A state grain and fertiliser board fills sacks at its depots, and people still stack them on pallets by hand. It needs a palletizing robot arm with a gripper for filled, lined sacks. The arm rides on the depots' floor tracks and serves several pallets. Sacks lie edge to edge in the stack and must stay level on the way. The payload leaves room for larger tools later, so the tool face must be the standard one.

Depot fitters do the upkeep, in dusty halls, with ordinary tools and catalogue spares. Regreasing must not mean taking joints apart. An overrun must not wreck the arm. The depots' truck moves the machine between halls.

This is a middle-priced machine: cost counts, but so do years of two-shift work. The maker is a machine builder that buys in rough parts and finishes them. Tooling must pay at 300 machines a year, and its largest milling table takes the longest pieces only cornerwise.

| Need | Target or limit |
|---|---|
| Payload, gripper included | 180 kg |
| Reach, waist axis to tool axis | 3,200 mm |
| Sacks | to 50 kg, 750 × 450 mm |
| Gripping height above runner blocks, 2,500 mm out | 200 to 2,000 mm |
| Rate, half-turn swings | 400 cycles/h |
| Repeatability | ±0.5 mm |
| Mass, complete | 1,900 kg |
| Footprint on track | 1,000 × 1,250 mm |
| Track | size 45 flanged blocks, 750 mm across, 660 mm along; four M10 each, 100 × 80 mm |
| Tool face | ISO 9409-1-160-6-M10 |
| Truck forks | 140 × 50 mm, up to 900 mm between centres |
| End stops | hold rated load from top speed, ISO 10218-1 |
| Protection | IP54 |
| Supply | 380 V three-phase, 11 kVA; air 6 bar, 800 l/min |

**Design reasoning**

## What 180 kg asks at 3.2 m

If the tool stays level by itself, the load moves with the wrist pivot, and the drives feel only the distance to that pivot. With the pivot 2.64 m from the shoulder, the payload asks 180 × 9.81 × 2.64 = 4.7 kN m there. The arm's own weight adds about 5 kN m, from the mass estimate.

At the waist, the payload alone has 180 × 3.2² = 1,840 kg m². At 105°/s that is 3.1 kJ, and about 5.4 kJ with the arm. An end stop has to absorb this.

## Choices that set the layout

| Question | Taken | What loses, and why |
|---|---|---|
| Level tool | two parallelograms in series | A driven wrist pivot saves the links, but puts a fifth drive of about 21 kg at the arm's tip, and the sack then stays level only while control and brake hold it |
| Shoulder balance | gas cylinder, 30 kN on a 140 mm lever: 4.2 kN m | With none, 9.7 kN m exceeds the 7.0 kN m reducer. A counterweight at 0.5 m needs about 860 kg, which breaks the mass limit |
| Elbow motor | on the elbow axis | Moving motor and reducer to the turret saves about 1.1 kN m at the shoulder, but needs a third rod and its pivots |
| Height | pedestal, shoulder 1,451 mm above the runner blocks | On the carriage alone, the forearm would stand 29° above level at the 2,000 mm target; the linkage allows 20° |
| Grip | suction | Fingers need room between sacks that lie edge to edge |
| End stops | steel cups that fold | A solid 60 × 40 polyurethane buffer takes about 0.45 kJ; the shoulder needs about 4.3 kJ |

## Links that reach and stay level

The upper arm is 1,300 mm long and the forearm 1,380 mm. Shoulder and tool axis each stand 280 mm out from their neighbours. At the elbow's straightest, 19.8° from the upper arm's line, the reach is 280 + 2,640 + 280 = 3,200 mm; at 20° it would fall 1 mm short.

A horn on the turret, a bowed link and the upper arm hold a rocker level. The rocker, a straight link and the forearm hold the wrist level. Both links run in one plane, 165 mm left of centre, with the horns on one side and the rocker on the other. Each pin is therefore overhung, on two taper roller bearings. Shims set their preload, because play here would tilt the tool.

The first link must bow. When the rear stop has folded, at 46° back, the line between its pins passes 92 mm from the elbow axis. A straight bar 62 mm deep would reach to 61 mm, and the rocker's hub has a radius of 76 mm.

The second parallelogram would fold flat with the forearm 35° above level. The controller stops it at 20°; no mechanical stop guards this, because it depends on two axes together. Past 35° the tool could tip with its load, so a folding stop must go between the forearm and the rocker, which stays level, reaching round the upper arm's head. At the lower end of the swing the upper arm leaves no room for that, so a second one must go between the forearm and the wrist. What force they put on both links has to be worked out.

## Torque through each joint

| Axis | Needed | Motor × ratio × 0.8 | Rated / peak | Speed |
|---|---|---|---|---|
| Waist | about 3,200 kg m², load and arm, to start and stop | 35 × 167 × 0.8 = 4.7 kN m | 4.6 / 11.5 kN m | 105°/s |
| Shoulder | 4.7 + 5 − 4.2 = 5.5 kN m steady | 48 × 200 × 0.8 = 7.7 kN m | 7.0 / 17.5 kN m, limited by the reducer | 88°/s |
| Elbow | 180 × 9.81 × 1.38 = 2.4 kN m, plus about 1 | 35 × 174 × 0.8 = 4.9 kN m | 4.8 / 12 kN m | 100°/s |
| Flange | turns the load only | 11.5 × 81 × 0.8 = 745 N m | 740 / 1,850 N m | 220°/s |

All reducers are bought cycloidal units whose own main bearings carry the next link. The supplier must confirm their tilting load. Twelve M16 at 100 kN and a friction of 0.15 hold 27, 21.6 and 17.5 kN m from waist to elbow, above each drive's peak.

The waist reducer is hollow, so the harness rises through its centre. Its motor stands beside the axis and drives a centre gear. The pinion has its own bearing, so the tooth force bends the motor shaft far less.

## Stops that are spent once

A half-turn each way needs a stop that gives way: a peg under the turret tips a dog onto one of two cups. Each cup folds at about 180 kN, and 33 mm of that takes 5.9 kJ. That is under a tenth more than the estimated 5.4 kJ, and a drive still pushing at peak torque would add about 1.8 kJ, so the cup must be sized again for both. Shoulder and elbow have 50 mm cups with walls of 2.6 and 2 mm, capped with polyurethane for light touches. After a hard hit, cup and cap are renewed, lugs and screws are checked, and the axis is zeroed again.

## Pieces and how they are made

Three hundred a year pays for patterns, but not for casting dies.

| Pieces | Material | Process, and what it asks |
|---|---|---|
| Base, turret, upper arm, rocker, horn, bowed link | ductile iron | sand casting, milled; draft, cored rooms, generous coves |
| Forearm, wrist, straight link, head guard, grease pan | aluminium A356 | sand casting, then machining; light where mass hangs far out |
| Link pins, stub, wrist shaft, stop peg, dog pin | 42CrMo4 | turned, fits ground |
| Stop blocks | 42CrMo4, quenched and tempered | milled |
| Pinions, centre gear, balancer pin | 16MnCr5 | turned, case-hardened, ground; gears hobbed |
| Caps, spacers, trunnion, tool flange, cable tube | C45 | turned |
| Crush cups | S235 | turned from hot-rolled bar, which folds without cracking |
| Pedestal | S235, top plate S355 | sawn and plasma-cut, welded, then faced |
| Covers, valve bracket, screens | S235 | laser-cut |
| Gripper frame | aluminium 6061 | milled or sawn |

The upper arm is a box about 214 × 234 mm with 11 mm walls. Some 7 kN m on 650 cm³ gives only 11 MPa, so its openings decide; the stress there, with peak torque and fatigue, has yet to be worked out. The balancer's slot ends in a half round and the walls grow to 26 mm towards it. The head stops short so that the casting fits the milling table, and a bolted guard completes its round.

## A gripper for sacks

The foam rim encloses 500 × 210 mm. A 50 kg sack at rest needs 490 N, or about 0.05 bar over that area; the ejector can draw 0.6 bar. At full reach and top speed the swing also pulls it outwards with 540 N, which friction at the foam and the fences must hold. Two slotted screens keep the sack off the port. The vacuum valve is open without current, so a stop does not drop the sack.

## Harness and grease

Cables hang from a gland at the top of the waist tube and take the half-turns as twist over 757 mm. Conduit then follows the arm in wide loops. Each reducer has a grease inlet at one end and an outlet at the other. The waist's outlet is a pipe through the base wall, so old grease leaves without dismantling.

Plain caps on the link, rocker and wrist pivots would have to come off for regreasing, so each of these seven caps has a grease nipple. The seals behind them face outward and let old grease out, which is then wiped off. Their lips go on edge first, so the lands they run on end in a taper. On the link pins, a 40 mm land would leave the bearing no shoulder beside that taper; 42 mm leaves 1 mm.

## Building and servicing it

The pedestal is welded, then faced and drilled. Base, waist reducer, turret, cable tube and grease pan go together before they are set on it. Shoulder reducer, upper arm and motor follow; the balancer is pinned while empty and charged last. Then come forearm, rocker, wrist, links, gripper and harness. Gauge pins through reamed holes zero each axis.

## Check against the brief

The model that follows still lacks the two stops at the second parallelogram, and its waist cups have yet to be sized again; both hold up its release.

| Target | Verdict |
|---|---|
| Payload 180 kg | met on steady torque: 5.5 of 7.0 kN m at the shoulder, 3.4 of 4.8 at the elbow; the reducers' tilting load is to be confirmed |
| Reach 3,200 mm | met with the elbow's limit at 19.8°, where √(1,300² + 1,380² + 2 × 1,300 × 1,380 × cos 19.8°) + 560 = 3,200 mm |
| Sacks | size met, plate 670 × 350 mm; grip to be tested |
| Height 200 to 2,000 mm | met; at the top the forearm is 3° below level |
| 400 cycles/h | to be tested; two half-turns at peak torque take about 4.5 of the 9 s, but with 180 kg at full reach both ways they load the waist with 5.5 kN m root mean square, over its rated 4.6, so gentler ramps must be set |
| ±0.5 mm | to be tested |
| Mass 1,900 kg | met: 1,563 kg budgeted; the pieces as drawn come nearer 1,670 |
| Footprint | met: carriage 900 × 1,100 mm; turret and arm swing out beyond it |
| Track | met: pads 750 × 660 mm between centres, each with four M10 at 100 × 80 mm |
| Tool face | met: screws, recess, dowel and the 200 mm rim; the gripper's hose clip stands 140 mm from the tool axis, as at 130 mm it would foul the rim |
| Truck forks | met: openings 170 × 70 mm, 860 mm between centres; lift to be tested |
| End stops | missed at the second parallelogram; at the waist the cups must be sized again; elsewhere to be tested: crush forces are calculated; the tool flange has no hard stop, which ISO 10218-1 does not ask of a fourth axis, but an overrun could tear the gripper's hoses, so its limit in the controller is to be tested |
| IP54 | to be tested |
| 380 V, 11 kVA | to be tested: the motors are rated for 400 V, and their ratings add up to 20.3 kW; the waist alone peaks at 21 kW, so the cycle's draw must be calculated first, and ramps eased or energy stored if it passes 11 kVA |
| Air | flow met at 630 l/min; pressure at the ejector to be tested |
| Regreasing without dismantling | met at the reducers, the balancer's eye and, through the nipples in their caps, the link, rocker and wrist pivots |
| Years of two shifts | not shown: 16 hours make 6,400 cycles a day, for which the life of reducers, bearings and castings is still to be calculated |
| Ordinary tools, catalogue spares | missed for folding cups, foam rims and gaskets, which are made to drawing; the board must be asked whether the maker may stock them |
| Middle price | not costed |

Weak spots that stay open: a hard hit may make the stop lugs yield a little, so their stress at the cups' crush force must be found, and the lugs thickened where they yield. The coves at the balancer's eye, the arm's head and the turret's ribbed wall must not be fettled away, and the windows must not grow. A few thick places in turret and wrist are poorly fed, so the first castings are checked there by ultrasound.

design.py (build123d, millimetres) builds the pieces and their assembly, and ends with product, the parts list, where each made piece names the folder of its shop programs. Its other words: bodies: what moves as one, the first standing still; joins: how the copies of a body hold; joints: a tree, each at 0 in the pose drawn; stops: copies that meet at the end of a range; loops: pins that close a linkage; couples: gears, screws, belts and cables; followers: pushed along until they touch; order: each copy with the way it comes from, and how far; show: about six seconds of the product at work; stands: false if it is held, hung or bolted down; mounted: what a wall, door or bench holds; pushed: stays until it is moved on; yearly: how many are made in a year; spec: the ratings, loads, sizes and flows of such a product; drives: what moves each axis; tools: tool points with their payload; harnesses: wires and cables with their ends, holds and runs, cut to length. Part 1 of 5:

FILE: design.py
"""Four-axis palletizing arm, 180 kg, 3200 mm reach, on its pedestal, with a suction gripper for sacks."""
import math
from functools import cache
from typing import NamedTuple

from build123d import *


UP, DOWN = Vector(0, 0, 1), Vector(0, 0, -1)
FRONT, REAR = Vector(1, 0, 0), Vector(-1, 0, 0)
LEFT, RIGHT = Vector(0, 1, 0), Vector(0, -1, 0)
ON_FLOOR = (Align.CENTER, Align.CENTER, Align.MIN)
HANGING = (Align.CENTER, Align.CENTER, Align.MAX)
PITCH = {3: 0.5, 4: 0.7, 5: 0.8, 6: 1, 8: 1.25, 10: 1.5, 12: 1.75, 16: 2, 20: 2.5}
CAP_HEAD = {3: (5.5, 2.5), 4: (7, 3), 5: (8.5, 4), 6: (10, 5), 8: (13, 6), 10: (16, 8), 12: (18, 10), 16: (24, 14), 20: (30, 17)}
SUNK_HEAD = 17.92  # ISO 10642, M8
DRAFT = 1.5
LEAN_IN = math.tan(math.radians(DRAFT))
LEAD_IN = 0.8
EDGE_BREAK, PLATE_CHAMFER = 0.4, 1  # on edges that a hand meets: milled; plasma-cut or sawn
RING_LEAD = (2.5, 30)  # where an O-ring enters a bore: depth, and angle to the axis
SLIP = 0.06  # comes off every pilot and slip-fitted shank
TIGHT = 0.02  # goes onto every bearing journal: m6
GRIP = 0.03  # comes off every bearing seat: N7
CLOSE = 0.03  # the play of a ground pin, or of a bearing ring that slides
PRESS = 0.04  # goes onto the waist stop's pressed pins: s6
CORD, GROOVE_W, GROOVE_DEPTH = 3, 4, 2.3  # every O-ring: squeezed 22%, in a groove filled to 76%
SHIM_T = 1  # shims and copper rings
ZERO_PIN = 10  # each axis is zeroed by a gauge pin through two reamed holes, one in each link
DOWEL, DOWEL_SUNK = (12, 36), 16  # the base's two pins, and the diamond pin that clocks each link on its reducer
DIAMOND_LAND, DIAMOND_FLANK, DIAMOND_PRESS = 2, 30, 0.02  # the pilot alone centres a link: the pin's hole may lie 0.2 nearer to the axis or further out
WEEP, WEEP_ENDS = (6.35, 6), (50, 128)  # a groove under each lying motor lets out what passes its seal
SQUARE = (45, 135, 225, 315)


class Holes(NamedTuple):
    """Like holes: their mouths, the way these face, and how they are finished (drill, tap, ream or seat)."""
    at: list
    out: Vector
    d: float
    depth: float
    kind: str = "drill"
    head: tuple = (0, 0)  # counterbore: diameter and depth
    through: float = 0  # the wall that a tap's drill goes right through
    fine: float = 0
    lead: tuple = (LEAD_IN, 45)  # a seat's chamfer: depth, and angle to the axis

    @property
    def pitch(self):
        return self.fine or PITCH[self.d]

    @property
    def core(self):
        drill = round(self.d - self.pitch + 0.001, 1)
        return drill if drill <= 13 else math.floor(2 * drill) / 2

    @property
    def drilled(self):
        return self.through or self.depth + 3 * self.pitch


def facing(at, out):
    return Plane(origin=at, x_dir=(0, 1, 0) if abs(out.X) > 0.99 else FRONT - out * out.X, z_dir=out)


def polar(radius, angle):
    return radius * math.cos(math.radians(angle)), radius * math.sin(math.radians(angle))


def spaced(count, first=0):
    return [first + 360 * k / count for k in range(count)]


def ring(at, out, circle, angles):
    return [facing(at, out).from_local_coords(polar(circle / 2, a)) for a in angles]


def corners(x, y, z):
    return [(i * x, j * y, z) for i in (1, -1) for j in (1, -1)]


def seat(at, out, d, depth, **more):
    return Holes([at], out, d, depth, "seat", **more)


# ---------------------------------------------------------------- axes and pose
SHOULDER_X, SHOULDER_Z = 280, 730
UPPER_ARM, FOREARM = 1300, 1380
REAR_PIN = (-365, 225)  # the bowed link's pins, from shoulder and elbow
FRONT_PIN = (340, 240)  # the rod's pins, from elbow and wrist pivot
LINK_Y = 165
FLANGE_X, FLANGE_Z = 280, -225
SWING, LEAN, DROP, TWIST = -4, 68, 92, 8  # waist; upper arm from upright; forearm below level; flange
SWING_RANGE, LEAN_RANGE, FOLD_RANGE, TWIST_RANGE = (-180, 180), (-40, 85), (19.8, 150), (-360, 360)
FOLD = DROP + 90 - LEAN  # the forearm from the upper arm's line
OVERRUN = 1  # degrees from the controller's limit to the buffer, at shoulder and elbow
REAR_STROKE = 5  # degrees by which the upper arm, running back at top speed, goes on into buffer and cup


# ---------------------------------------------------------------- drives
class Reducer(NamedTuple):
    """A cycloidal reducer. Its output face is z = 0, and depths run down from there."""
    flange: float
    flange_from: float
    flange_to: float
    body: float
    carrier: float
    length: float
    bore: float
    case_circle: float
    case_count: int
    case_screw: int
    case_sunk: float
    out_circle: float
    out_spread: tuple
    out_screw: int
    module: float
    sun: int
    planet: int
    pins: int
    gear_width: float
    clocked: float  # the first crank's angle on the link that carries it
    spigot: float = 0  # a locating ring on the output face
    dowel_circle: float = 0
    zero: tuple = ()  # where the gauge pin passes the case's flange: circle, angle and diameter

    @property
    def crank_circle(self):
        return self.module * (self.sun + self.planet)

    @property
    def ratio(self):
        return 1 + self.pins * self.planet / self.sun

    @property
    def case_angles(self):
        return spaced(self.case_count, 180 / self.case_count)

    @property
    def out_angles(self):
        return [a + s for a in spaced(3, self.clocked + 60) for s in self.out_spread]

    def dowel(self, at, out):
        return ring(at, out, self.dowel_circle, [self.clocked - 60])


class Motor(NamedTuple):
    """A servo motor. Its flange face is z = 0, its shaft points up and its sockets toward +x."""
    frame: float
    flange: float
    pilot: float
    circle: float
    screw: int
    stator: float
    brake: float
    encoder: float
    shaft: float
    shaft_length: float
    key: tuple
    end_screw: int
    socket: int = 23  # the power socket's thread


class Pinion(NamedTuple):
    """An input gear. Heights are from its motor's flange face."""
    motor: Motor
    hub: float
    hub_end: float
    neck: float
    teeth_from: float
    end: float
    module: float
    teeth: int
    bearing: tuple = ()  # one of its own, between the motor and the seal


# Twelve M16 at 100 kN and a friction of 0.15 hold 27000 N m at the waist's output, 21600 at the shoulder's and 17500 at the elbow's.
WAIST_RV = Reducer(470, 24, 67, 390, 345, 140, 80, 432, 16, 16, 0, 300, (-24, -8, 8, 24), 16, 2, 60, 42, 52, 18, 195, 0, 300)
SHOULDER_RV = Reducer(395, 18, 50, 320, 285, 125, 34, 372, 24, 12, 0, 240, (-22.5, -7.5, 7.5, 22.5), 16, 1.5, 18, 69, 52, 18, 97, 200, 156, (372, 90, ZERO_PIN))
ELBOW_RV = Reducer(325, 4, 50, 270, 235, 115, 34, 298, 16, 12, 13, 195, (-25.5, -8.5, 8.5, 25.5), 16, 1.5, 18, 60, 52, 18, 60, 166, 132, (298, 22.5, ZERO_PIN))
FLANGE_RV = Reducer(190, 4, 30, 150, 134, 70, 23, 171, 16, 8, 9, 118, (-45, -15, 15, 45), 8, 1, 18, 36, 40, 11, 0, zero=(168, 180, 5))
MOTOR_55 = Motor(180, 20, 114.3, 200, 12, 215, 70, 50, 35, 60, (10, 8, 32), 8)  # 5.5 kW, waist and elbow
MOTOR_75 = MOTOR_55._replace(stator=240, socket=40)  # 7.5 kW, shoulder
MOTOR_18 = Motor(130, 14, 110, 145, 8, 140, 50, 42, 22, 45, (6, 6, 20), 5)  # 1.8 kW, flange
# The waist's pinion has only one mesh, of 1.5 kN at rated torque and 3.6 kN at peak. A sealed 6013, rated 32 kN, takes 1.8 times that 60 above the teeth.
WAIST_PINION = Pinion(MOTOR_55, 60, 104, 44, 121, 147, 2, 25, (65, 100, 18))
PINION_COLLAR, PINION_BEARING_AT = 72, 65
ARM_PINION = Pinion(MOTOR_55, 60, 72, 23, 166, 187, SHOULDER_RV.module, SHOULDER_RV.sun)
FLANGE_PINION = Pinion(MOTOR_18, 35, 54, 15, 118, 132, FLANGE_RV.module, FLANGE_RV.sun)
HUB_FROM, KEY_FROM, CHIP_ROOM = 7, 14, 6
LIP_LEAD = (2.2, 6)  # the taper over which a seal's lip climbs onto its land: rise and length
PINION_WAY, MOTOR_PAD_R = 68, 124
GEAR_SUNK = 4  # crank gears under the output face
BACKLASH = 0.08  # off each tooth, in modules
CASE_PILOT, CARRIER_PILOT, RING_AT = 12, 3, 6  # an O-ring lies halfway along each case's pilot
CENTRE_TEETH, CENTRE_BORE, CENTRE_NECK = 115, 76, 100
CENTRE_BEARING = (90, 115, 13)  # 6818
CENTRE_FLOAT = 0.5  # the gear stands on its lower bearing; both outer rings slide in, and the upper one has this much room
CENTRE_LOW, CENTRE_WHEEL, CENTRE_HIGH = -26, (23, 45), 50  # from the waist reducer's output face
TUBE_D, TUBE_BORE, TUBE_FLANGE, TUBE_LIP, TUBE_TAIL = 70, 60, 112, 8, 60
TUBE_HEAD, TUBE_RISE = 68, 130  # the tube stands up from the gear case, to give the harness length to twist in
TUBE_SEAL, GLAND_W, GLAND_LIP, END_BUSH = (TUBE_D, 90, 10), 22, 3, (54, 16, 5)
PAN_D, PAN_RIM, PAN_WALL, PAN_DEEP, PAN_HUB, PAN_LOW = 410, 12, 8, 19, 164, 56  # closes the waist's grease room; depths from the reducer's back
PAN_RING = 355  # an O-ring in the joint's face, between the grease and the screws
PAN_HOLES = Holes(ring((0, 0, -PAN_RIM), UP, 374, spaced(12)), DOWN, 6.6, PAN_RIM, head=(13, 2))
# Old grease leaves the pan's floor by a pipe through the base's wall, so that it is changed from outside
PIPE, PIPE_THREAD, PIPE_PITCH, PIPE_IN = (17.2, 12.6, 250), 16.66, 1.337, 10  # barrel nipple R3/8, ISO 7-1
DRAIN_WAY, DRAIN_DEEP, DRAIN_GROMMET = Vector(polar(1, 135)), 39, (16, 25, 24)
PAN_PORT = Holes([DRAIN_WAY * (PAN_HUB / 2 + 3) + DOWN * DRAIN_DEEP], DRAIN_WAY, PIPE_THREAD, 16, "tap", fine=PIPE_PITCH)
PAN_SUMP = Holes([DRAIN_WAY * 64 + DOWN * PAN_DEEP], UP, 14, DRAIN_DEEP - PAN_DEEP + 9)

# ---------------------------------------------------------------- pivots
LINK_BEARING, LINK_SEAL, LINK_NUT = (35, 62, 18), (42, 55, 8), (30, 45, 7)  # 32007 and KM6
PIVOT_LEAD = (1.5, 5)  # the pivots' seals have their lips outward, so that old grease can leave; each lip climbs this taper: rise and length
HUB_BEARING, HUB_SEAL, HUB_NUT = (50, 80, 20), (60, 75, 8), (45, 65, 10)  # 32010 and KM9
FORK_SEAL = MOTOR_SEAL = (60, 80, 8)
SMALL_SEAL = (35, 52, 7)
LUG_BEARING, LUG_SEAL = (48, 62, 40), (48, 62, 8)  # RNA 6908, rated 66 kN, in the balancer's eye; it runs on the hardened pin
EYE_D, EYE_W, FIXED_W, EYE_GAP, EYE_LIP = 114, 70, 50, 3, 10
LINK_SPACER, HUB_SPACER = 6, 16
CAP_D, CAP_T, CAP_CIRCLE = 90, 8, 75
HUB_CAP_D, HUB_CAP_CIRCLE, HUB_CAP_SPIGOT = 116, 99, 18
HORN_Y = LINK_Y - EYE_W / 2 - EYE_GAP - FIXED_W / 2
ROCKER_Y = 2 * LINK_Y - HORN_Y
PIN_SHOULDER = FIXED_W + EYE_GAP + EYE_LIP
PIN_STACK = 2 * LINK_BEARING[2] + LINK_SPACER
HUB_STACK = 2 * HUB_BEARING[2] + HUB_SPACER
CAP_HOLES = Holes(ring((0, 0, -CAP_T), DOWN, CAP_CIRCLE, SQUARE), DOWN, 5.5, CAP_T, head=(10, 5))
HUB_CAP_HOLES = Holes(ring((0, 0, -CAP_T), DOWN, HUB_CAP_CIRCLE, SQUARE), DOWN, 5.5, CAP_T, head=(10, 5))
CAP_INLET = Holes([(0, 0, -CAP_T)], DOWN, 10, CAP_T, "tap", through=CAP_T, fine=1)  # for the grease nipple in each link cap and hub cap


def fixed_eye(at, out):
    return [seat(at, out, LINK_SEAL[0], FIXED_W), Holes(ring(at, out, CAP_CIRCLE, SQUARE), out, 5, 15, "tap")]


def bearing_eye(at, out):
    deep = EYE_W - EYE_LIP
    return [seat(at, out, LINK_BEARING[1] - GRIP, deep), seat(Vector(at) - out * EYE_W, -out, LINK_SEAL[1], EYE_LIP),
            Holes(ring(at, out, CAP_CIRCLE, SQUARE), out, 5, 15, "tap")]


def motor_mount(motor, seal, at, out):
    return [seat(at, out, motor.pilot, 6), seat(Vector(at) - out * 6, out, seal[1], 14),
            Holes(ring(at, out, motor.circle, SQUARE), out, motor.screw, 2 * motor.screw + 2, "tap")]


def case_mount(unit, at, out):
    return [seat(at, out, unit.body, CASE_PILOT, lead=RING_LEAD), Holes(ring(at, out, unit.case_circle, unit.case_angles), out, unit.case_screw, 2 * unit.case_screw + 2, "tap")]


def grease_port(at, out, wall):
    """Each reducer has its inlet at one end and its outlet at the other, so that fresh grease goes right through it."""
    return Holes([at], out, 10, min(wall, 12), "tap", through=wall, fine=1)


def zero_hole(unit, at, out, depth, turn=0, back=False):
    """A gauge pin's hole about a reducer's axis; turn is the link's angle to the case when the axis is at zero."""
    circle, angle, d = unit.zero
    return Holes(ring(at, out, circle, [angle - turn]), -out if back else out, d, depth, "ream")


# ---------------------------------------------------------------- pedestal
RUNNER, PLATE_T, TOP_T = (130, 140, 47), 25.4, 29  # plain pads where the floor track's runner blocks sit
RUNNER_AT = (375, 330)
CARRIAGE, CARRIAGE_AT, PLATE_CORNER = (900, 1100), (30, 120), 10
POST, POST_WALL, POST_H, RAIL_H, FRAME = 100, 5, 620, 70, 780
RUNNER_TAPS = Holes(corners(50, 40, 0), DOWN, 10, 22, "tap")  # flanged runner block of size 45, ISO 12090-1, screwed from below
TOP_PLATE, TOP_HOLE, CARRIAGE_HOLE = 790, 550, 480  # the base's hatch comes out through the top plate
CARRIAGE_SLOTS, CARRIAGE_SLOT_X, CARRIAGE_SLOT_W = [(-300, 140), (-80, 90)], 405, 32  # y and length
POST_AT = (FRAME - POST) / 2
FRAME_Z = RUNNER[2] + PLATE_T
PEDESTAL_TOP = FRAME_Z + POST_H + TOP_T

# ---------------------------------------------------------------- base (z from the pedestal's top)
FOOT, FOOT_T, FOOT_CORNER, FOOT_SEAT = 650, 38, 30, 35
FOOT_RELIEF = (50, 350, 7)  # under the middle of the free sides
FOOT_RELIEFS = [Plane(out * (FOOT / 2 + 7), out, UP) for out in (FRONT, RIGHT)]
BASE_H, BASE_WALL = 255, 15
CONE_FOOT, CONE_NECK, CONE_TOP, CONE_H = 298, 246, 240, 205
BOX_W, BOX_END, BOX_H = 350, 540, 215
BAY_W, BAY_END, BAY_H = 330, -345, 168
BOX_MOUTH, BOX_MOUTH_Z = (280, 130), 112
BAY_MOUTH, BAY_MOUTH_Z = (210, 96), 88
COVER_T, PANEL_T, COVER_LAP = 3.04, 6.35, 26
GASKET_T, GASKET_SET = 2, 1.7  # as cut, and as its cover's screws squeeze it
FOOT_SCREWS = corners(295, 210, FOOT_T) + corners(210, 295, FOOT_T)
FOOT_HOLES = Holes(FOOT_SCREWS, UP, 22, FOOT_T, head=(40, FOOT_T - FOOT_SEAT))
FOOT_DOWELS = Holes([(262, 262, 0), (-262, -262, 0)], DOWN, 12, 18, "ream")
WAIST_CASE = case_mount(WAIST_RV, (0, 0, BASE_H), UP)
HATCH_D, HATCH_CIRCLE, HATCH_WAY, HATCH_SUNK = 534, 510, 486, 18  # the base's own floor; with screws and breather it lies above the foot's underside
HATCH_WELL = seat((0, 0, 0), DOWN, HATCH_D + 4, HATCH_SUNK)
HATCH_TAPS = Holes(ring((0, 0, HATCH_SUNK), UP, HATCH_CIRCLE, spaced(12, 15)), DOWN, 6, 14, "tap")
BASE_DRAIN = Holes([DRAIN_WAY * 278 + UP * (BASE_H + WAIST_RV.flange_to - WAIST_RV.length - DRAIN_DEEP)], DRAIN_WAY, DRAIN_GROMMET[1], 28)
WAIST_ZERO = polar(252, 225)
BASE_ZERO = Holes([(*WAIST_ZERO, BASE_H)], UP, ZERO_PIN, 16, "ream")
BASE_EARTH = Holes([(*polar(228, 110), 168)], DOWN, 6, 12, "tap")  # on a bare spot face, reached through the floor hatch
# A peg under the turret tips the dog onto one of two steel cups, just past half a turn. A cup bears the drive's peak torque, 55 kN, unharmed.
# In an overrun it folds at about 180 kN and is renewed: 33 mm take 5.9 kJ, which is 180 kg at full reach and top speed.
# The dog then meets the head of the cup's screw, with the peg still 10 mm from the end of its flank. The peg takes 130 kN and 380 MPa.
DOG_ANGLE, DOG_R, DOG_Z, PEG_R = 90, 440, 228, 278
DOG_FINGER, DOG_W, DOG_HUB, DOG_T, DOG_SWING = 190, 44, 64, 64, 19
PEG_D, PEG_SUNK, PEG_OUT, PEG_BOSS, PEG_RIB, PEG_Z, DOG_PIN_D, DOG_PIN_SUNK = 44, 60, 38, 80, 30, 303, 32, 44
CIRCLIP_GROOVE, CIRCLIP_SLOT, CIRCLIP_Z = 30.3, 1.6, DOG_T + 0.5  # DIN 471, 32 x 1.5
DOG_BOSS, DOG_ROOF = 76, 38
CUP, CUP_WALL, CUP_FLOOR, CUP_HOLE, CUP_AT = (60, 60), 4, 8, 17.5, (-125, DOG_T / 2)
DOG_AT = Pos(*polar(DOG_R, DOG_ANGLE), DOG_Z) * Rot(0, 0, DOG_ANGLE)
DOG_PIVOT = seat(DOG_AT.position, UP, DOG_PIN_D, DOG_PIN_SUNK)
DOG_LUGS = [DOG_AT * Rot(0, 0, s * DOG_SWING) * Pos(CUP_AT[0], -s * (DOG_W / 2 + CUP[1] + CUP[0] / 2 * LEAN_IN), CUP_AT[1]) * Rot(0, 0, s * 90) for s in (1, -1)]
DOG_TAPS = [Holes([lug.position], Plane(lug * Rot(0, -DRAFT, 0)).x_dir, 16, 26, "tap") for lug in DOG_LUGS]


def cover_screws(mouth):
    return [(i * (mouth[0] + COVER_LAP + 4) / 2, j * (mouth[1] + COVER_LAP + 4) / 2) for i in (-1, 0, 1) for j in (-1, 0, 1) if i or j]


BOX_FACE, BAY_FACE = facing((0, BOX_END, BOX_MOUTH_Z), LEFT), facing((BAY_END, 0, BAY_MOUTH_Z), REAR)
BOX_TAPS = Holes([BOX_FACE.from_local_coords(p) for p in cover_screws(BOX_MOUTH)], LEFT, 6, 14, "tap")
BAY_TAPS = Holes([BAY_FACE.from_local_coords(p) for p in cover_screws(BAY_MOUTH)], REAR, 6, 14, "tap")

# ---------------------------------------------------------------- turret (z from the pedestal's top)
WAIST_Z = BASE_H + WAIST_RV.flange_to
DECK_LOW, DECK_TOP, DECK_SKIN, DECK_RIM = 326, 385, 16, 30
DECK_PARTING = DECK_TOP - DECK_SKIN
DECK_REAR, DECK_SIDE, DECK_FRONT, DECK_CHIN, DECK_NOSE = -250, 320, 125, 290, 400
GEARCASE_R, GEARCASE_TOP, GEAR_ROOM = 150, 410, 124
TOWER, TOWER_TOP = 186, 490
TOWER_AT = polar(WAIST_PINION.module * (CENTRE_TEETH + WAIST_PINION.teeth) / 2, WAIST_RV.clocked)
SHOULDER_Y, MOTOR_TO_OUTPUT = 60, 190
HOUSING_R, HOUSING_RIM, HOUSING_BACK, DOME_R, DOME_BACK = 213, 55, -50, 177, -112
SHOULDER_MOTOR_Y = SHOULDER_Y - MOTOR_TO_OUTPUT
CHEEK_TOP, LEFT_CHEEK, RIGHT_CHEEK = 690, (280, 316), (68, 136)
CHEEK_TOE, CHEEK_COVE = -48, (-146, 455, 80)  # the right cheek's leg sweeps forward into the gear case: x of its toe; x, z and radius of its cove
CHEEK_MIDDLES = [sum(cheek) / 2 for cheek in (RIGHT_CHEEK, LEFT_CHEEK)]
NECK_WINDOW, NECK_HOLE = ((265, 470), (64, 54), 16), ((-45, 445), (56, 62), 26)  # in the neck's left side and in its front
BALANCER_Y, TRUNNION_AT = 205, (-296, 580)
PILLOW_FACE, PILLOW_W, PILLOW_R, PILLOW_SPAN, PILLOW_FOOT, PILLOW_OFF = -254, 36, 46, 128, 26, 93
TURRET_PILOT = seat((0, 0, WAIST_Z - CARRIER_PILOT), DOWN, WAIST_RV.carrier, CARRIER_PILOT)
TURRET_TAPS = Holes(ring((0, 0, WAIST_Z), UP, WAIST_RV.out_circle, WAIST_RV.out_angles), DOWN, 16, 35, "tap")
TURRET_DOWEL = Holes(WAIST_RV.dowel((0, 0, WAIST_Z), UP), DOWN, DOWEL[0], DOWEL[1] - DOWEL_SUNK + 2, "ream")
TURRET_ZERO = Holes([(*WAIST_ZERO, DECK_LOW)], DOWN, ZERO_PIN, DECK_TOP - DECK_LOW, "ream")
TURRET_BEARING = seat((0, 0, WAIST_Z + CENTRE_HIGH), DOWN, CENTRE_BEARING[1] + CLOSE, CENTRE_BEARING[2] + CENTRE_FLOAT)
TURRET_RELIEF = seat((0, 0, WAIST_Z + CENTRE_HIGH + TURRET_BEARING.depth), DOWN, 103, 2)
TUBE_MOUTH = TURRET_RELIEF.at[0][2] + TURRET_RELIEF.depth
TURRET_TUBE = seat((0, 0, TUBE_MOUTH), DOWN, TUBE_D, GEARCASE_TOP - TUBE_MOUTH, lead=RING_LEAD)
PEG_SEAT = seat((*polar(PEG_R, DOG_ANGLE + 180), PEG_Z), DOWN, PEG_D, PEG_SUNK)
WAIST_MOTOR = motor_mount(MOTOR_55, MOTOR_SEAL, (*TOWER_AT, TOWER_TOP), UP)
# Cast cones lead into the tower's two deep seats. The bearing's outer ring slides into its H7 seat, and the motor sets its height
TOWER_MOUTH, TOWER_STOCK, TOWER_CONE = 106, 2.5, 8
PINION_SEAT = seat((*TOWER_AT, TOWER_TOP - PINION_BEARING_AT + TOWER_CONE), UP, WAIST_PINION.bearing[1], TOWER_CONE + WAIST_PINION.bearing[2] + CENTRE_FLOAT)
WAIST_MOTOR[1] = seat((*TOWER_AT, TOWER_TOP - 86), UP, MOTOR_SEAL[1], 12)
SHOULDER_MOTOR = motor_mount(MOTOR_75, MOTOR_SEAL, (SHOULDER_X, SHOULDER_MOTOR_Y, SHOULDER_Z), RIGHT)
SHOULDER_SEAT_Y = SHOULDER_Y - SHOULDER_RV.flange_to
SHOULDER_WELL = seat((SHOULDER_X, HOUSING_RIM, SHOULDER_Z), LEFT, SHOULDER_RV.flange + 4, HOUSING_RIM - SHOULDER_SEAT_Y)
SHOULDER_CASE = case_mount(SHOULDER_RV, (SHOULDER_X, SHOULDER_SEAT_Y, SHOULDER_Z), LEFT)
SHOULDER_CASE[1] = SHOULDER_CASE[1]._replace(through=SHOULDER_SEAT_Y - HOUSING_BACK)
SHOULDER_ZERO = zero_hole(SHOULDER_RV, SHOULDER_CASE[0].at[0], LEFT, 16)
TURRET_LUG = (40, 78, -125)  # both stop lugs
SHOULDER_WEEP, ELBOW_WEEP = -70, -20  # degrees on the motor's face
HORN_X, HORN_H = SHOULDER_X + REAR_PIN[0], SHOULDER_Z + REAR_PIN[1] - CHEEK_TOP
HORN_FOOT, HORN_SCREWS = (236, 72, 26), (100, 19)
HORN_TAPS = Holes([(HORN_X + x, HORN_Y + y, z) for x, y, z in corners(*HORN_SCREWS, CHEEK_TOP)], UP, 12, 25, "tap")
PILLOW_TAPS = Holes([(PILLOW_FACE, BALANCER_Y + y, TRUNNION_AT[1] + z) for y, z, _ in corners(PILLOW_OFF, PILLOW_SPAN / 2, 0)], REAR, 12, 27, "tap")
POCKET, POCKET_WALL, POCKET_X, POCKET_Z = (380, 180, 80), 5, -45, 420
POCKET_PLATE, POCKET_PLATE_T, POCKET_SCREW_Z, POCKET_SCREWS = (392, 136), 15.88, 352, (-135, -45, 45, 135)
POCKET_FACE, POCKET_PAD = DECK_SIDE + 4, (316, 331, 377)  # the pad's length, foot and top
POCKET_TAPS = [Holes([(POCKET_X + x, out.Y * POCKET_FACE, POCKET_SCREW_Z) for x in POCKET_SCREWS], out, 12, 22, "tap") for out in (LEFT, RIGHT)]
WAIST_INLET = grease_port((60, 96, GEARCASE_TOP), UP, GEARCASE_TOP - WAIST_Z - CENTRE_HIGH)
SHOULDER_OUTLET = grease_port((SHOULDER_X, SHOULDER_MOTOR_Y, SHOULDER_Z - 110), RIGHT, 38)
CONDUIT_D, CLAMP_RISE, CLAMP_SPAN, CLAMP_W, CLAMP_FOOT = 43, 36, 76, 40, 10
CHEEK_CLAMP, CHEEK_WINDOW = (40, LEFT_CHEEK[1] + 4, 515), (-95, 495)
CLIP_W, CLIP_FOOT, CLIP_WALL = 20, 6, 6
TRUNK_D, LIMB_D, BRANCH_D, TWIG_D = 40, 32, 24, 12  # the bores of the gland and the clips
POST_CLIP = Pos(-45, 188, 434)  # on a rib of the left cheek
WALL_Y, WALL_T, WALL_CORNER, WALL_L, WALL_SLOPE = -92, 20, (-30, 615), 180, 15.5
WALL_NECK, WALL_COVES = 122, (18, 34)  # the wall stays the shoulder housing, and runs into gear case and neck with these radii
WALL_LEDGE, WALL_LEDGE_AT = (72, 20, 30), Pos(WALL_CORNER[0], WALL_Y, WALL_CORNER[1]) * Rot(0, -WALL_SLOPE, 0) * Pos(50, 0, 2)  # at the wall's top edge
WALL_CLIP = WALL_LEDGE_AT * Rot(DRAFT, 0, 0) * Pos(0, CLIP_W / 2 + 2 - WALL_LEDGE[2], 0) * Rot(0, 0, 90)
DECK_CLIP = Pos(110, -262, DECK_TOP) * Rot(0, 0, -25)


def clamp_taps(at, out, across):
    return Holes([Vector(at) + across * (s * CLAMP_SPAN / 2) for s in (1, -1)], out, 6, 12, "tap")


def clip_screws(bore):
    return [(0, s * (bore / 2 + 2 * CLIP_WALL), 0) for s in (1, -1)]


def clip_taps(place, bore):
    return Holes([(place * Pos(at)).position for at in clip_screws(bore)], Plane(place).z_dir, 5, 12, "tap")


CHEEK_CLAMP_TAPS = clamp_taps(CHEEK_CLAMP, LEFT, UP)
TURRET_CLIPS = {"post": (POST_CLIP, LIMB_D), "wall": (WALL_CLIP, LIMB_D), "deck": (DECK_CLIP, BRANCH_D)}
TURRET_CLIP_TAPS = [clip_taps(*clip) for clip in TURRET_CLIPS.values()]


# ---------------------------------------------------------------- upper arm (x from shoulder to elbow, +z its back)
class Cup(NamedTuple):
    """The crush cup of an end stop."""
    length: float
    wall: float
    mouth: float  # the length that flares

    @property
    def reach(self):
        """From the middle of the block to the buffer's face."""
        return STOP_BLOCK[1] / 2 - ARM_CUP_SUNK + self.length + BUFFER_NOSE


ELBOW_Y, HEAD_Y, HEAD_R, HEAD_PAD_R, ARM_FOOT_R, ARM_PAD_R = 90, 138, 165, 118, 206, 146
ARM_RELIEF = 4  # raw faces stand back from the reducers' pads
END_COVE, BACK_COVE = 28, 24  # the radii with which the box's sloping end and its back run into the head
HEAD_NOSE_R, GUARD_TIP, GUARD_SINK = 122, 102, 6.5  # the casting ends short, to fit the gantry's table, and a guard completes the head's round
ARM_PARTING, ARM_WALL, ARM_RIGHT, ARM_LEFT = 118, 11, 86, 300
ARM_ROWS = [(20, -200, 92), (160, -194, 76), (320, -186, 64), (500, -182, 58), (900, -178, 56), (1260, -172, 58)]  # x, front, back
# The room leaves front and back walls of 26 at the foot, 11 along the beam and 14 at the head
ARM_ROOM_ROWS = [(20, -174, 66), (160, -168, 50), (320, -169, 47), (500, -170, 46), (900, -167, 45), (1080, -159, 43), (1260, -158, 44)]
ARM_RIGHT_WINDOWS, ARM_LEFT_WINDOW, ARM_WINDOW, ARM_WINDOW_Z = (540, 895), 660, (132, 96), -58
LUG_AT, LUG_R, LUG_GAP, LUG_EYE = (-10, -140), 68, (172, 238), (88, 58)
FORK_R = 58  # the slot in which the balancer swings ends in a half round
EYE_ROOM_COVE = 30  # between the fork's cheeks and the shell that joins them round the balancer's eye
HOLLOW_AT, HOLLOW_R, HOLLOW_LEFT, HOLLOW_WALL = (420, 0, 226), 200, 205, 15  # in the back: the eyes of horn and bowed link enter it while the rear cup folds
HOLLOW_SLOPE = (40, 60)  # its left end runs out into the back, so that the wall is even
ACCESS_AT, ACCESS_D = (84, -60), 130
# The end stops catch the loaded arm at top speed. A block, keyed in a slot of its pad, carries a steel cup each way, which folds against a cast lug.
# A polyurethane buffer caps each cup and takes a light touch
STOP_BLOCK, STOP_PAD, STOP_PAD_Y, STOP_SUNK = (60, 36, 100), (68, 96), 80, 10  # the block's width, web and height
STOP_FOOT, STOP_FILLET, STOP_TENON = (26, 36), 9, 9.5  # the foot's top at its ends and at the web, from the slot's floor
BUFFER, BUFFER_BORE, BUFFER_NOSE, BUFFER_Y = (60, 40), 48.8, 3, 10
ARM_CUP_D, ARM_CUP_FLOOR, ARM_CUP_HOLE, ARM_CUP_SUNK, ARM_CUP_FLARE = 50, 5, 9, 3, 0.05  # the mouth flares 1 in 20, so that it folds first
SHOULDER_CUP, ELBOW_CUP = Cup(64, 2.6, 16), Cup(52, 2, 12)
SHOULDER_STOP = Pos(0, STOP_PAD_Y, 0) * Rot(0, 12, 0) * Pos(256, 0, 0)
ELBOW_STOP = Pos(UPPER_ARM, STOP_PAD_Y, 0) * Rot(0, -141, 0) * Pos(212, 0, 0)
STOP_SCREW_X, STOP_SLOT = 16.5, STOP_BLOCK[0] + 0.1
STOP_TAPS = [Holes([(place * Pos(s * STOP_SCREW_X, 0, 0)).position for s in (1, -1)], RIGHT, 16, 33, "tap") for place in (SHOULDER_STOP, ELBOW_STOP)]
ARM_FOOT_TOP, ARM_FOOT_RIM = 113, 132
ARM_FOOT_PILOT = seat((0, SHOULDER_Y, 0), RIGHT, SHOULDER_RV.spigot, CARRIER_PILOT + 2)
ARM_FOOT_HOLES = Holes(ring((0, ARM_FOOT_TOP, 0), LEFT, SHOULDER_RV.out_circle, SHOULDER_RV.out_angles), LEFT, 17.5, ARM_FOOT_TOP - SHOULDER_Y, head=(26, 5))
ARM_HEAD_PILOT = seat((UPPER_ARM, ELBOW_Y, 0), RIGHT, ELBOW_RV.spigot, CARRIER_PILOT + 2)
ARM_HEAD_HOLES = Holes(ring((UPPER_ARM, HEAD_Y, 0), LEFT, ELBOW_RV.out_circle, ELBOW_RV.out_angles), LEFT, 17.5, HEAD_Y - ELBOW_Y, head=(26, 16))
ARM_DOWELS = [Holes(unit.dowel(Vector(pilot.at[0]) + LEFT * pilot.depth, LEFT), RIGHT, DOWEL[0], DOWEL[1] - DOWEL_SUNK - pilot.depth + 2, "ream")
              for unit, pilot in ((SHOULDER_RV, ARM_FOOT_PILOT), (ELBOW_RV, ARM_HEAD_PILOT))]
ARM_ZEROS = [zero_hole(SHOULDER_RV, (0, SHOULDER_Y + ARM_RELIEF, 0), LEFT, ARM_FOOT_RIM - SHOULDER_Y, turn=-90, back=True),  # upright
             zero_hole(ELBOW_RV, (UPPER_ARM, ELBOW_Y + ARM_RELIEF, 0), LEFT, HEAD_Y - ELBOW_Y - ARM_RELIEF, turn=-90, back=True)]  # square to the forearm
SHOULDER_INLET = grease_port((0, ARM_FOOT_TOP, 0), LEFT, ARM_FOOT_TOP - SHOULDER_Y - ARM_FOOT_PILOT.depth)
ELBOW_INLET = grease_port(ring((UPPER_ARM, HEAD_Y, 0), LEFT, 184, [ELBOW_RV.clocked + 120])[0], LEFT, HEAD_Y - ELBOW_Y)  # over a crank gear
NOSE = Pos(UPPER_ARM, ARM_PARTING, 0) * Rot(0, 45, 0)  # the nose's two flats face its +x and +z
GUARD_HOLES = [seat(out * HEAD_R - along * 16 + RIGHT * 8, out, 9, HEAD_R - HEAD_NOSE_R + 1, lead=(GUARD_SINK, 45)) for out, along in ((FRONT, UP), (UP, FRONT))]
GUARD_TAPS = [Holes([(NOSE * Pos(p.at[0] - p.out * (HEAD_R - HEAD_NOSE_R))).position], p.out.rotate(Axis.Y, 45), 8, 22, "tap") for p in GUARD_HOLES]
STUB_FLANGE, STUB_T, STUB_CIRCLE, STUB_PILOT = 130, 28, 100, (60, 8)
STUB_MOUNT = [seat((UPPER_ARM, HEAD_Y, 0), LEFT, STUB_PILOT[0], STUB_PILOT[1] + 1), Holes(ring((UPPER_ARM, HEAD_Y, 0), LEFT, STUB_CIRCLE, spaced(6)), LEFT, 10, 21, "tap")]
STUB_HOLES = Holes(ring((0, 0, STUB_T), UP, STUB_CIRCLE, spaced(6)), UP, 11, STUB_T, head=(18, 11))
LUG_FACE, LUG_PIN, LUG_CORE = ARM_LEFT + 4, (LUG_BEARING[0], 172), 34
LUG_MOUNT = [seat((LUG_AT[0], LUG_FACE, LUG_AT[1]), LEFT, LUG_PIN[0] + CLOSE, LUG_PIN[1] + 2), fixed_eye((LUG_AT[0], LUG_FACE, LUG_AT[1]), LEFT)[1]]
PIN_INLET = Holes([(0, 0, -CAP_T)], DOWN, 10, 8, "tap", fine=1)  # grease goes down the pin, and out between the rows of needles on their idle side
PIN_WAYS = [Holes(PIN_INLET.at, DOWN, 9, CAP_T + LUG_FACE - BALANCER_Y + 4), Holes([(LUG_PIN[0] / 2, 0, LUG_FACE - BALANCER_Y)], FRONT, 3, LUG_PIN[0] / 2)]
ARM_CLAMPS = [(330, LUG_FACE, -22), (950, LUG_FACE, -22)]
ARM_CLAMP_TAPS = [clamp_taps(at, LEFT, UP) for at in ARM_CLAMPS]

# ---------------------------------------------------------------- forearm (x from elbow to wrist pivot)
ELBOW_SEAT_Y, ELBOW_MOTOR_Y = ELBOW_Y - ELBOW_RV.flange_to, ELBOW_Y - MOTOR_TO_OUTPUT
FORE_ROWS = [(60, 74, 146), (250, 70, 128), (650, 62, 102), (1050, 53, 76), (FOREARM - 15, 46, 56)]  # x, half width, half depth
FORE_WALL, FORE_EYE_R, FORE_EYE_W = 12, 62, 104
FORE_SLOT, FORE_SLOT_X, ENTRY_SLOT, ENTRY_SLOT_X = (125, 54), 645, (150, 62), 340
EXIT_SLOT, EXIT_SLOT_X = (100, 40), 1030  # no larger than the harness and its M23 plug need, as the swinging load twists the beam
FORE_LUGS, FORE_LUG_RIGHT = [(46, 86, -175), (44, 260, -125)], 40  # the stop lugs, opening and closing; their right flanks
FORE_CLAMP = facing((215, -76, 50), RIGHT).location * Rot(0, 0, -30)
FORE_CLIP = facing((1225, -4, -69), DOWN).location * Rot(0, 0, 45)
FORE_CLIP_TAPS = [clamp_taps(FORE_CLAMP.position, RIGHT, Plane(FORE_CLAMP).y_dir), clip_taps(FORE_CLIP, BRANCH_D)]
ELBOW_CASE = case_mount(ELBOW_RV, (0, ELBOW_SEAT_Y, 0), LEFT)
ELBOW_MOTOR = motor_mount(MOTOR_55, MOTOR_SEAL, (0, ELBOW_MOTOR_Y, 0), RIGHT)
ELBOW_OUTLET = grease_port((0, ELBOW_MOTOR_Y, -110), RIGHT, 42)
ELBOW_ZERO = zero_hole(ELBOW_RV, ELBOW_CASE[0].at[0], LEFT, 16)
FORE_EYE = seat((FOREARM, FORE_EYE_W / 2, 0), LEFT, 52, FORE_EYE_W)  # the wrist shaft slides in, and its nut draws it up to its collar

# ---------------------------------------------------------------- rocker, link and rod
ROCKER_FACE, ROCKER_HUB_R = ROCKER_Y + FIXED_W / 2, 76
ROCKER_BACK = HEAD_Y + STUB_T + 2
ROCKER_LIP = ROCKER_FACE - HUB_CAP_SPIGOT - HUB_STACK
ROCKER_BORE = [seat((0, ROCKER_FACE, 0), LEFT, HUB_BEARING[1] - GRIP, ROCKER_FACE - ROCKER_LIP), seat((0, ROCKER_BACK, 0), RIGHT, HUB_SEAL[1], ROCKER_LIP - ROCKER_BACK),
               Holes(ring((0, ROCKER_FACE, 0), LEFT, HUB_CAP_CIRCLE, SQUARE), LEFT, 5, 15, "tap")]
ROCKER_EYES = [hole for x, z in (REAR_PIN, FRONT_PIN) for hole in fixed_eye((x, ROCKER_FACE, z), LEFT)]
ROCKER_CLAMP = (200, ROCKER_Y, 246)
ROCKER_CLAMP_TAPS = clamp_taps(ROCKER_CLAMP, UP, FRONT)
BOW, BOW_DEPTH, BOW_END, BOW_W, BOW_WEB, BOW_RIM = 165, 104, 76, 54, 26, 14
LINK_EYES = [bearing_eye((0, EYE_W / 2, 0), LEFT), bearing_eye((UPPER_ARM, -EYE_W / 2, 0), RIGHT)]
ROD_W, ROD_DEPTH, ROD_WEB, ROD_RIM, ROD_RIB, ROD_BAYS, ROD_PLAIN = 50, 62, 22, 12, 26, 4, 95
ROD_EYES = [bearing_eye((0, -EYE_W / 2, 0), RIGHT), bearing_eye((FOREARM, EYE_W / 2, 0), LEFT)]
HORN_EYE = fixed_eye((0, -FIXED_W / 2, HORN_H), RIGHT)
HORN_HOLES = Holes(corners(*HORN_SCREWS, HORN_FOOT[2]), UP, 13.5, HORN_FOOT[2], head=(22, 2))

# ---------------------------------------------------------------- wrist (from its pivot)
WRIST_HALF, WRIST_LOW, WRIST_RIM, WRIST_WALL = 108, -104, -18, 14
FORK_IN, FORK_OUT, WRIST_PAD_Y = 56, 106, -112
FORK_CHEEK, FORK_PARTING, WRIST_HORN = (66, 102), 92, (79, 104)
FLANGE_D, FLANGE_T = 200, 20
FLANGE_OUT_Z = FLANGE_Z + FLANGE_T
FLANGE_SEAT_Z, FLANGE_MOTOR_Z, BARREL_R = FLANGE_OUT_Z + FLANGE_RV.flange_to, -70, 98
FLANGE_CASE = case_mount(FLANGE_RV, (FLANGE_X, 0, FLANGE_SEAT_Z), DOWN)
FLANGE_MOTOR = motor_mount(MOTOR_18, SMALL_SEAL, (FLANGE_X, 0, FLANGE_MOTOR_Z), UP)
FORK_BORES = [seat(out * FORK_OUT, out, HUB_BEARING[1] - GRIP, FORK_OUT - FORK_IN) for out in (LEFT, RIGHT)]
FORK_TAPS = [Holes(ring(out * FORK_OUT, out, HUB_CAP_CIRCLE, SQUARE), out, 5, 15, "tap") for out in (LEFT, RIGHT)]
WRIST_EYE = fixed_eye((FRONT_PIN[0], HORN_Y - FIXED_W / 2, FRONT_PIN[1]), RIGHT)
FLANGE_INLET = grease_port((FLANGE_X, -BARREL_R - 4, -128), RIGHT, 30)

FLANGE_OUTLET = Holes([(*polar(FLANGE_D / 2, 120), 12)], Vector(polar(1, 120)), 10, 12, "tap", head=(15, 1), fine=1)  # in the tool flange's rim
FLANGE_WAYS = [Holes(FLANGE_OUTLET.at, FLANGE_OUTLET.out, 6, FLANGE_D / 2 - 32), Holes([(*polar(40, 120), FLANGE_T)], UP, 6, 7)]
WRIST_ZERO = zero_hole(FLANGE_RV, FLANGE_CASE[0].at[0], DOWN, 10)
FLANGE_ZERO = zero_hole(FLANGE_RV, (0, 0, 0), DOWN, FLANGE_T + CARRIER_PILOT)
BRACKET_AT = Pos(FLANGE_X, 0, -58) * Rot(0, 0, -60) * Pos(WRIST_HALF + 8, 0, 0)
BRACKET_W, BRACKET_T, BRACKET_H, BRACKET_OUT, BRACKET_TAIL, BRACKET_BEND = 90, 6.35, 275, 250, 24, 8
BRACKET_WING = [(BRACKET_W / 2, 110), (120, 200), (120, 240), (BRACKET_W / 2, 240)]  # y and z
HOSE_CLIP = Plane((BRACKET_T, 82, 224), x_dir=UP, z_dir=FRONT).location  # takes the pull and twist of the gripper's hose pack
BRACKET_SCREWS = [(y, z + 3) for y, z, _ in corners(22, 15, 0)]
BRACKET_TAPS = Holes([(BRACKET_AT * Pos(0, y, z)).position for y, z in BRACKET_SCREWS], Vector(*polar(1, -60)), 8, 16, "tap")
WRIST_DRAIN = Holes([(150, -40, WRIST_LOW)], DOWN, 10, WRIST_WALL)
TOOL_CIRCLE = 160  # screws, recess, dowel and rim of ISO 9409-1-160-6-M10
TOOL_RECESS = (100, 6)
TOOL_TAPS = Holes(ring((0, 0, 0), UP, TOOL_CIRCLE, spaced(6, 30)), DOWN, 10, FLANGE_T + CARRIER_PILOT, "tap", through=FLANGE_T + CARRIER_PILOT)
TOOL_DOWEL = Holes([(TOOL_CIRCLE / 2, 0, 0)], DOWN, 10, 12, "ream")
FLANGE_HOLES = Holes(ring((0, 0, 0), DOWN, FLANGE_RV.out_circle, FLANGE_RV.out_angles), DOWN, 9, FLANGE_T, head=(14, 9))  # sunk between the recess and the tool's screws
FLANGE_PIN, FLANGE_PIN_PLAY = (10, 22), 0.1  # the screws' friction carries the peak torque; three diamond pins clock the flange, and back the screws in a crash
FLANGE_DOWELS = Holes(ring((0, 0, FLANGE_T), UP, 106, spaced(3, 60)), UP, FLANGE_PIN[0], 9, "ream")
REGULATOR_AT = (215, WRIST_PAD_Y, -72)
WRIST_CLIP = facing((104, WRIST_PAD_Y, -46), RIGHT).location * Rot(0, 0, 25)
WRIST_CLIP_TAPS = clip_taps(WRIST_CLIP, BRANCH_D)
REGULATOR_TAPS = Holes([Vector(REGULATOR_AT) + FRONT * x for x in (36, -36)], RIGHT, 6, 14, "tap")

# ---------------------------------------------------------------- balancer (z from the trunnion along the rod)
TRUNNION_D, TRUNNION_FLAT, BUSH = 112, 34, (40, 44, 30)
TRUNNION_HALF = PILLOW_OFF - PILLOW_W / 2 - 0.5
BARREL_D, BARREL_END, PISTON_ROD, PISTON_LENGTH = 100, 480, 50, 480
TRUNNION_HOLES = Holes([(-TRUNNION_FLAT, y, z) for y, z, _ in corners(24, 24, 0)], REAR, 11, 2 * TRUNNION_FLAT, head=(18, 11))
PILLOW_BACK = PILLOW_FACE - TRUNNION_AT[0]
PILLOW_BORE = seat((0, 0, PILLOW_W / 2), UP, BUSH[1], PILLOW_W)
PILLOW_HOLES = Holes([(s * PILLOW_SPAN / 2, PILLOW_FOOT - PILLOW_BACK, 0) for s in (1, -1)], LEFT, 13.5, PILLOW_FOOT)
STOP_HOLES = Holes([(s * STOP_SCREW_X, -STOP_BLOCK[2], 0) for s in (1, -1)], RIGHT, 17.5, STOP_BLOCK[2])
CUP_SEATS = [seat(RIGHT * (STOP_PAD_Y - BUFFER_Y) + out * (STOP_BLOCK[1] / 2), out, ARM_CUP_D, ARM_CUP_SUNK) for out in (UP, DOWN)]
CUP_WEB = STOP_BLOCK[1] - 2 * ARM_CUP_SUNK
CUP_TAP = Holes([CUP_SEATS[0].at[0] + DOWN * ARM_CUP_SUNK], UP, 8, CUP_WEB, "tap", through=CUP_WEB)
DOG_BORE = seat((0, 0, DOG_T), UP, DOG_PIN_D, DOG_T)
TUBE_HOLES = Holes(ring((0, 0, -TUBE_LIP), UP, 96, spaced(4, 15)), DOWN, 6.6, TUBE_LIP)
TUBE_SEATED = GEARCASE_TOP - WAIST_Z + WAIST_RV.length
TUBE_LENGTH = TUBE_SEATED + TUBE_RISE
TUBE_PLAY = (SLIP, 0.25)  # the carrier centres the tube; in the turret it only seals

# ---------------------------------------------------------------- connector plate and battery board
SOCKET, SOCKET_CUT, SOCKET_SCREWS = (140, 44, 28), (112, 36), (65, 16)  # heavy-duty bulkhead housing, size 24 B
SOCKET_AT, AIR_INLETS_AT, EARTH_AT = [(0, 30), (0, -30)], [(106, 28), (106, -8)], (-110, -30)
TONGUE, TONGUE_T, TONGUE_DROP = (250, 220), 6.35, 58
TONGUE_CLIPS = [(Pos(x, y, TONGUE_T) * Rot(0, 0, turn), bore) for x, y, turn, bore in ((55, -85, -99, LIMB_D), (-90, -90, -90, TWIG_D))]
BOARD, BOARD_T, BOARD_SCREWS, STANDOFF_H = (150, 72), 1.6, (69, 30), 10
CELLS_AT, CELL_PEG = [(-28, -2), (-28, -22)], (23.24, -6)  # AA holders
BOARD_PLUG, BATTERY_NETS = (44, 0), ["VBAT", "GND"] * 4

# ---------------------------------------------------------------- gripper (z from the tool flange's face)
GRIP_T, GRIP_RISE, GRIP_CORNER = 12.7, 120, 5
GRIP_TOP, GRIP_DECK = (400, 250), (670, 350)
GRIP_POST, GRIP_POST_AT, GRIP_POST_SCREW = (65, 20), (165, 112), 20
GRIP_LEG, GRIP_LEG_AT = 40, (310, 150)
FOAM, FOAM_RIM, FOAM_T, FOAM_LAYERS = (580, 290), 40, 20, 2
FENCE, FENCE_T, FENCE_PITCH = (470, 25), 15, 145  # a bar along each long side backs the foam when the sack swings
FENCE_Y, FENCE_SCREWS = (FOAM[1] + FENCE[1]) / 2, [((k - 1.5) * FENCE_PITCH, 0) for k in range(4)]
POST_HOLE = Holes([(0, GRIP_POST[1] / 2, GRIP_RISE - 22)], LEFT, 18, GRIP_POST[1])
DECK_Z, SUCTION_Z = -2 * GRIP_T - GRIP_RISE, -3 * GRIP_T - 2 * GRIP_RISE
POST_SCREWS = [(x + s * GRIP_POST_SCREW, y) for x, y, _ in corners(*GRIP_POST_AT, 0) for s in (1, -1)]
LEG_SCREWS = [(x, y) for x, y, _ in corners(*GRIP_LEG_AT, 0)]
EJECTOR, EJECTOR_AT, EJECTOR_SCREWS = (190, 100, 72), (90, -20), (80, 58)
SUCTION_PORT, EJECTOR_RING = 36, 44
PLENUM, SCREEN, SCREEN_T = (380, 80, 7), (207, 116), 1.9  # two slotted screens, a slot's width apart, keep the sack off the port
SCREEN_SLOT, SCREEN_SLOTS, SCREEN_PITCH = (2.5, 64), 18, 10
SCREEN_SCREWS = [(x, y) for x in (-198, -30, 30, 198) for y in (-49, 49)]
SWITCH_AT, SWITCH_H = (120, 78), 48  # the vacuum switch reads the room inside the foam
GRIP_CLIP, HOSE_HOLE, HOSE_X = Pos(106, -91, 0) * Rot(0, 0, 75), 36, 120  # the clip clears the tool flange's rim by 6


# ================================================================ features
def side(y):
    """The upright plane at y; a sketch on it reads x and z, and extrudes toward -y."""
    return Plane.XZ.offset(-y)


def outline(plane, points, radius=0):
    """A polygon. A third number rounds that corner; radius rounds all the others."""
    with BuildSketch(plane) as sketch:
        flat = [p[:2] for p in points]
        clockwise = sum(a[0] * b[1] - b[0] * a[1] for a, b in zip(flat, flat[1:] + flat[:1])) < 0
        Polygon(*(flat[::-1] if clockwise else flat), align=None)
        for p in points:
            if r := p[2] if len(p) > 2 else radius:
                fillet(min(sketch.vertices(), key=lambda v: math.dist((v.X, v.Y), p[:2])), r)
    return sketch.sketch


def oblong(plane, at, size, radius=0):
    with BuildSketch(plane) as sketch, Locations(at):
        if 2 * radius >= min(size):
            SlotOverall(max(size), min(size), rotation=90 * (size[1] > size[0]))
        elif radius:
            RectangleRounded(*size, radius)
        else:
            Rectangle(*size)
    return sketch.sketch


def disc(plane, at, d):
    with BuildSketch(plane) as sketch, Locations(at):
        Circle(d / 2)
    return sketch.sketch


def turned(profile, at=(0, 0, 0), out=UP, mode=Mode.ADD):
    """Revolves a profile of (radius, height) about the line through at."""
    plane = facing(at, out)
    revolve(outline(Plane(plane.origin, plane.x_dir, -plane.y_dir), profile), Axis(plane.origin, out), mode=mode)


def tube_profile(bore, outside, length, edge=0.5):
    a, b = bore / 2, outside / 2
    return [(a + edge, 0), (b - edge, 0), (b, edge), (b, length - edge), (b - edge, length), (a + edge, length), (a, length - edge), (a, edge)]


def groove(r, z, way=1):
    """An O-ring's groove about the height z, for a profile that runs up (1) or down (-1) the radius r."""
    a, b = z - way * GROOVE_W / 2, z + way * GROOVE_W / 2
    return [(r, a), (r - GROOVE_DEPTH, a), (r - GROOVE_DEPTH, b), (r, b)]


def face_groove(plane, bore):
    """Cuts the groove for an O-ring of this bore up from a flat underside."""
    extrude(disc(plane, (0, 0), bore + CORD + GROOVE_W) - disc(plane, (0, 0), bore + CORD - GROOVE_W), GROOVE_DEPTH, mode=Mode.SUBTRACT)


def hole_profile(holes):
    r, (head, sunk) = holes.d / 2, holes.head
    if holes.kind == "seat":
        deep, angle = holes.lead
        return [(0, 0), (r + deep * math.tan(math.radians(angle)), 0), (r, -deep), (r, -holes.depth), (0, -holes.depth)]
    mouth = [(0, 0), (head / 2, 0), (head / 2, -sunk), (r, -sunk)] if head else [(0, 0), (r, 0)]
    if holes.kind == "tap" and holes.drilled > holes.depth:
        return mouth + [(r, -holes.depth), (holes.core / 2, -holes.depth), (holes.core / 2, -holes.drilled), (0, -holes.drilled)]
    return mouth + [(r, -holes.depth), (0, -holes.depth)]


def cut(*patterns):
    """Cuts each pattern of holes into the part that is being built."""
    tools = []
    for holes in patterns:
        tool = revolve(outline(Plane.XZ, hole_profile(holes)), Axis.Z, mode=Mode.PRIVATE).solid()
        tools += [facing(at, holes.out) * tool for at in holes.at]
    add(tools, mode=Mode.SUBTRACT)


def beam_section(x, right, left, low, high, radius, parting):
    """A rounded box section across x that leans in both ways from its parting."""
    a, b = (parting - right) * LEAN_IN, (left - parting) * LEAN_IN
    return outline(Plane.YZ.offset(x), [(right, low + a), (parting, low, 0), (left, low + b), (left, high - b), (parting, high, 0), (right, high - a)], radius)


def gear_sketch(z, module, teeth):
    """Involute teeth of 20 degrees, the first on +x."""
    pitch = module * teeth / 2
    base, tip, root = pitch * math.cos(math.radians(20)), pitch + module, pitch - 1.25 * module

    def half(r):
        roll = lambda radius: math.tan(math.acos(min(base / radius, 1))) - math.acos(min(base / radius, 1))
        return math.degrees((math.pi / 2 - BACKLASH) / teeth + roll(pitch) - roll(r))

    start = max(base, root)
    flank = [start, (start + tip) / 2, tip]
    with BuildSketch(Plane.XY.offset(z)) as sketch:
        edges = []
        for a in spaced(teeth):
            for s in (-1, 1):
                edges.append(Edge.make_three_point_arc(*[polar(r, a + s * half(r)) for r in flank]))
                if start > root:
                    edges.append(Edge.make_line(polar(root, a + s * half(start)), polar(start, a + s * half(start))))
            edges.append(Edge.make_line(polar(tip, a - half(tip)), polar(tip, a + half(tip))))
            edges.append(Edge.make_line(polar(root, a + half(start)), polar(root, a + 360 / teeth - half(start))))
        make_face(edges)
    return sketch.sketch


def stop_lug(place, way, cup, y, size, knee=-54):
    """The cast lug that a buffer of the stop block at place meets. Its face ends in a cove at knee; size is its depth at tip and root, and where the root lies."""
    face, tip, root = way * cup.reach, ARM_CUP_D / 2 + 3, size[2]
    shape = [(root, face - way * 34, 0), (knee, face - way * 34, 0), (knee, face, 12), (tip, face, 3), (tip, face + way * size[0], 36), (root, face + way * size[1], 0)]
    points = [((place * Pos(x, 0, z)).position, r) for x, z, r in shape]
    return outline(side(y), [(p.X, p.Z, r) for p, r in points])


def weep(mount, angle):
    """Cuts the groove from a motor's pilot to the rim of its pad."""
    plane = facing(mount[0].at[0], mount[0].out)
    extrude(oblong(Plane(plane.location * Rot(0, 0, angle)), (sum(WEEP_ENDS) / 2, 0), (WEEP_ENDS[1] - WEEP_ENDS[0] + WEEP[0], WEEP[0]), 99), -WEEP[1], mode=Mode.SUBTRACT)


def rounded_slab(sketch, thickness, radius, mode=Mode.ADD):
    """Extrudes a side sketch and rounds the rims of both its faces."""
    slab = extrude(sketch, thickness, mode=Mode.PRIVATE).solid()
    faces = slab.faces().filter_by(Axis.Y)
    add(slab.fillet(radius, [edge for face in faces for edge in face.edges()]), mode=mode)


def drafted(sketch, right, left, taper=DRAFT):
    """A side sketch, drawn out to these two y with draft from its own plane, where the sand parts."""
    y = sketch.face().center().Y
    halves = [extrude(sketch, y - end, taper=taper, mode=Mode.PRIVATE) for end in (right, left)]
    return (halves[0] + halves[1]).solid()


def drafted_slab(sketch, right, left, radius):
    slab = drafted(sketch, right, left)
    add(slab.fillet(radius, [edge for face in slab.faces().filter_by(Axis.Y) for edge in face.edges()]))
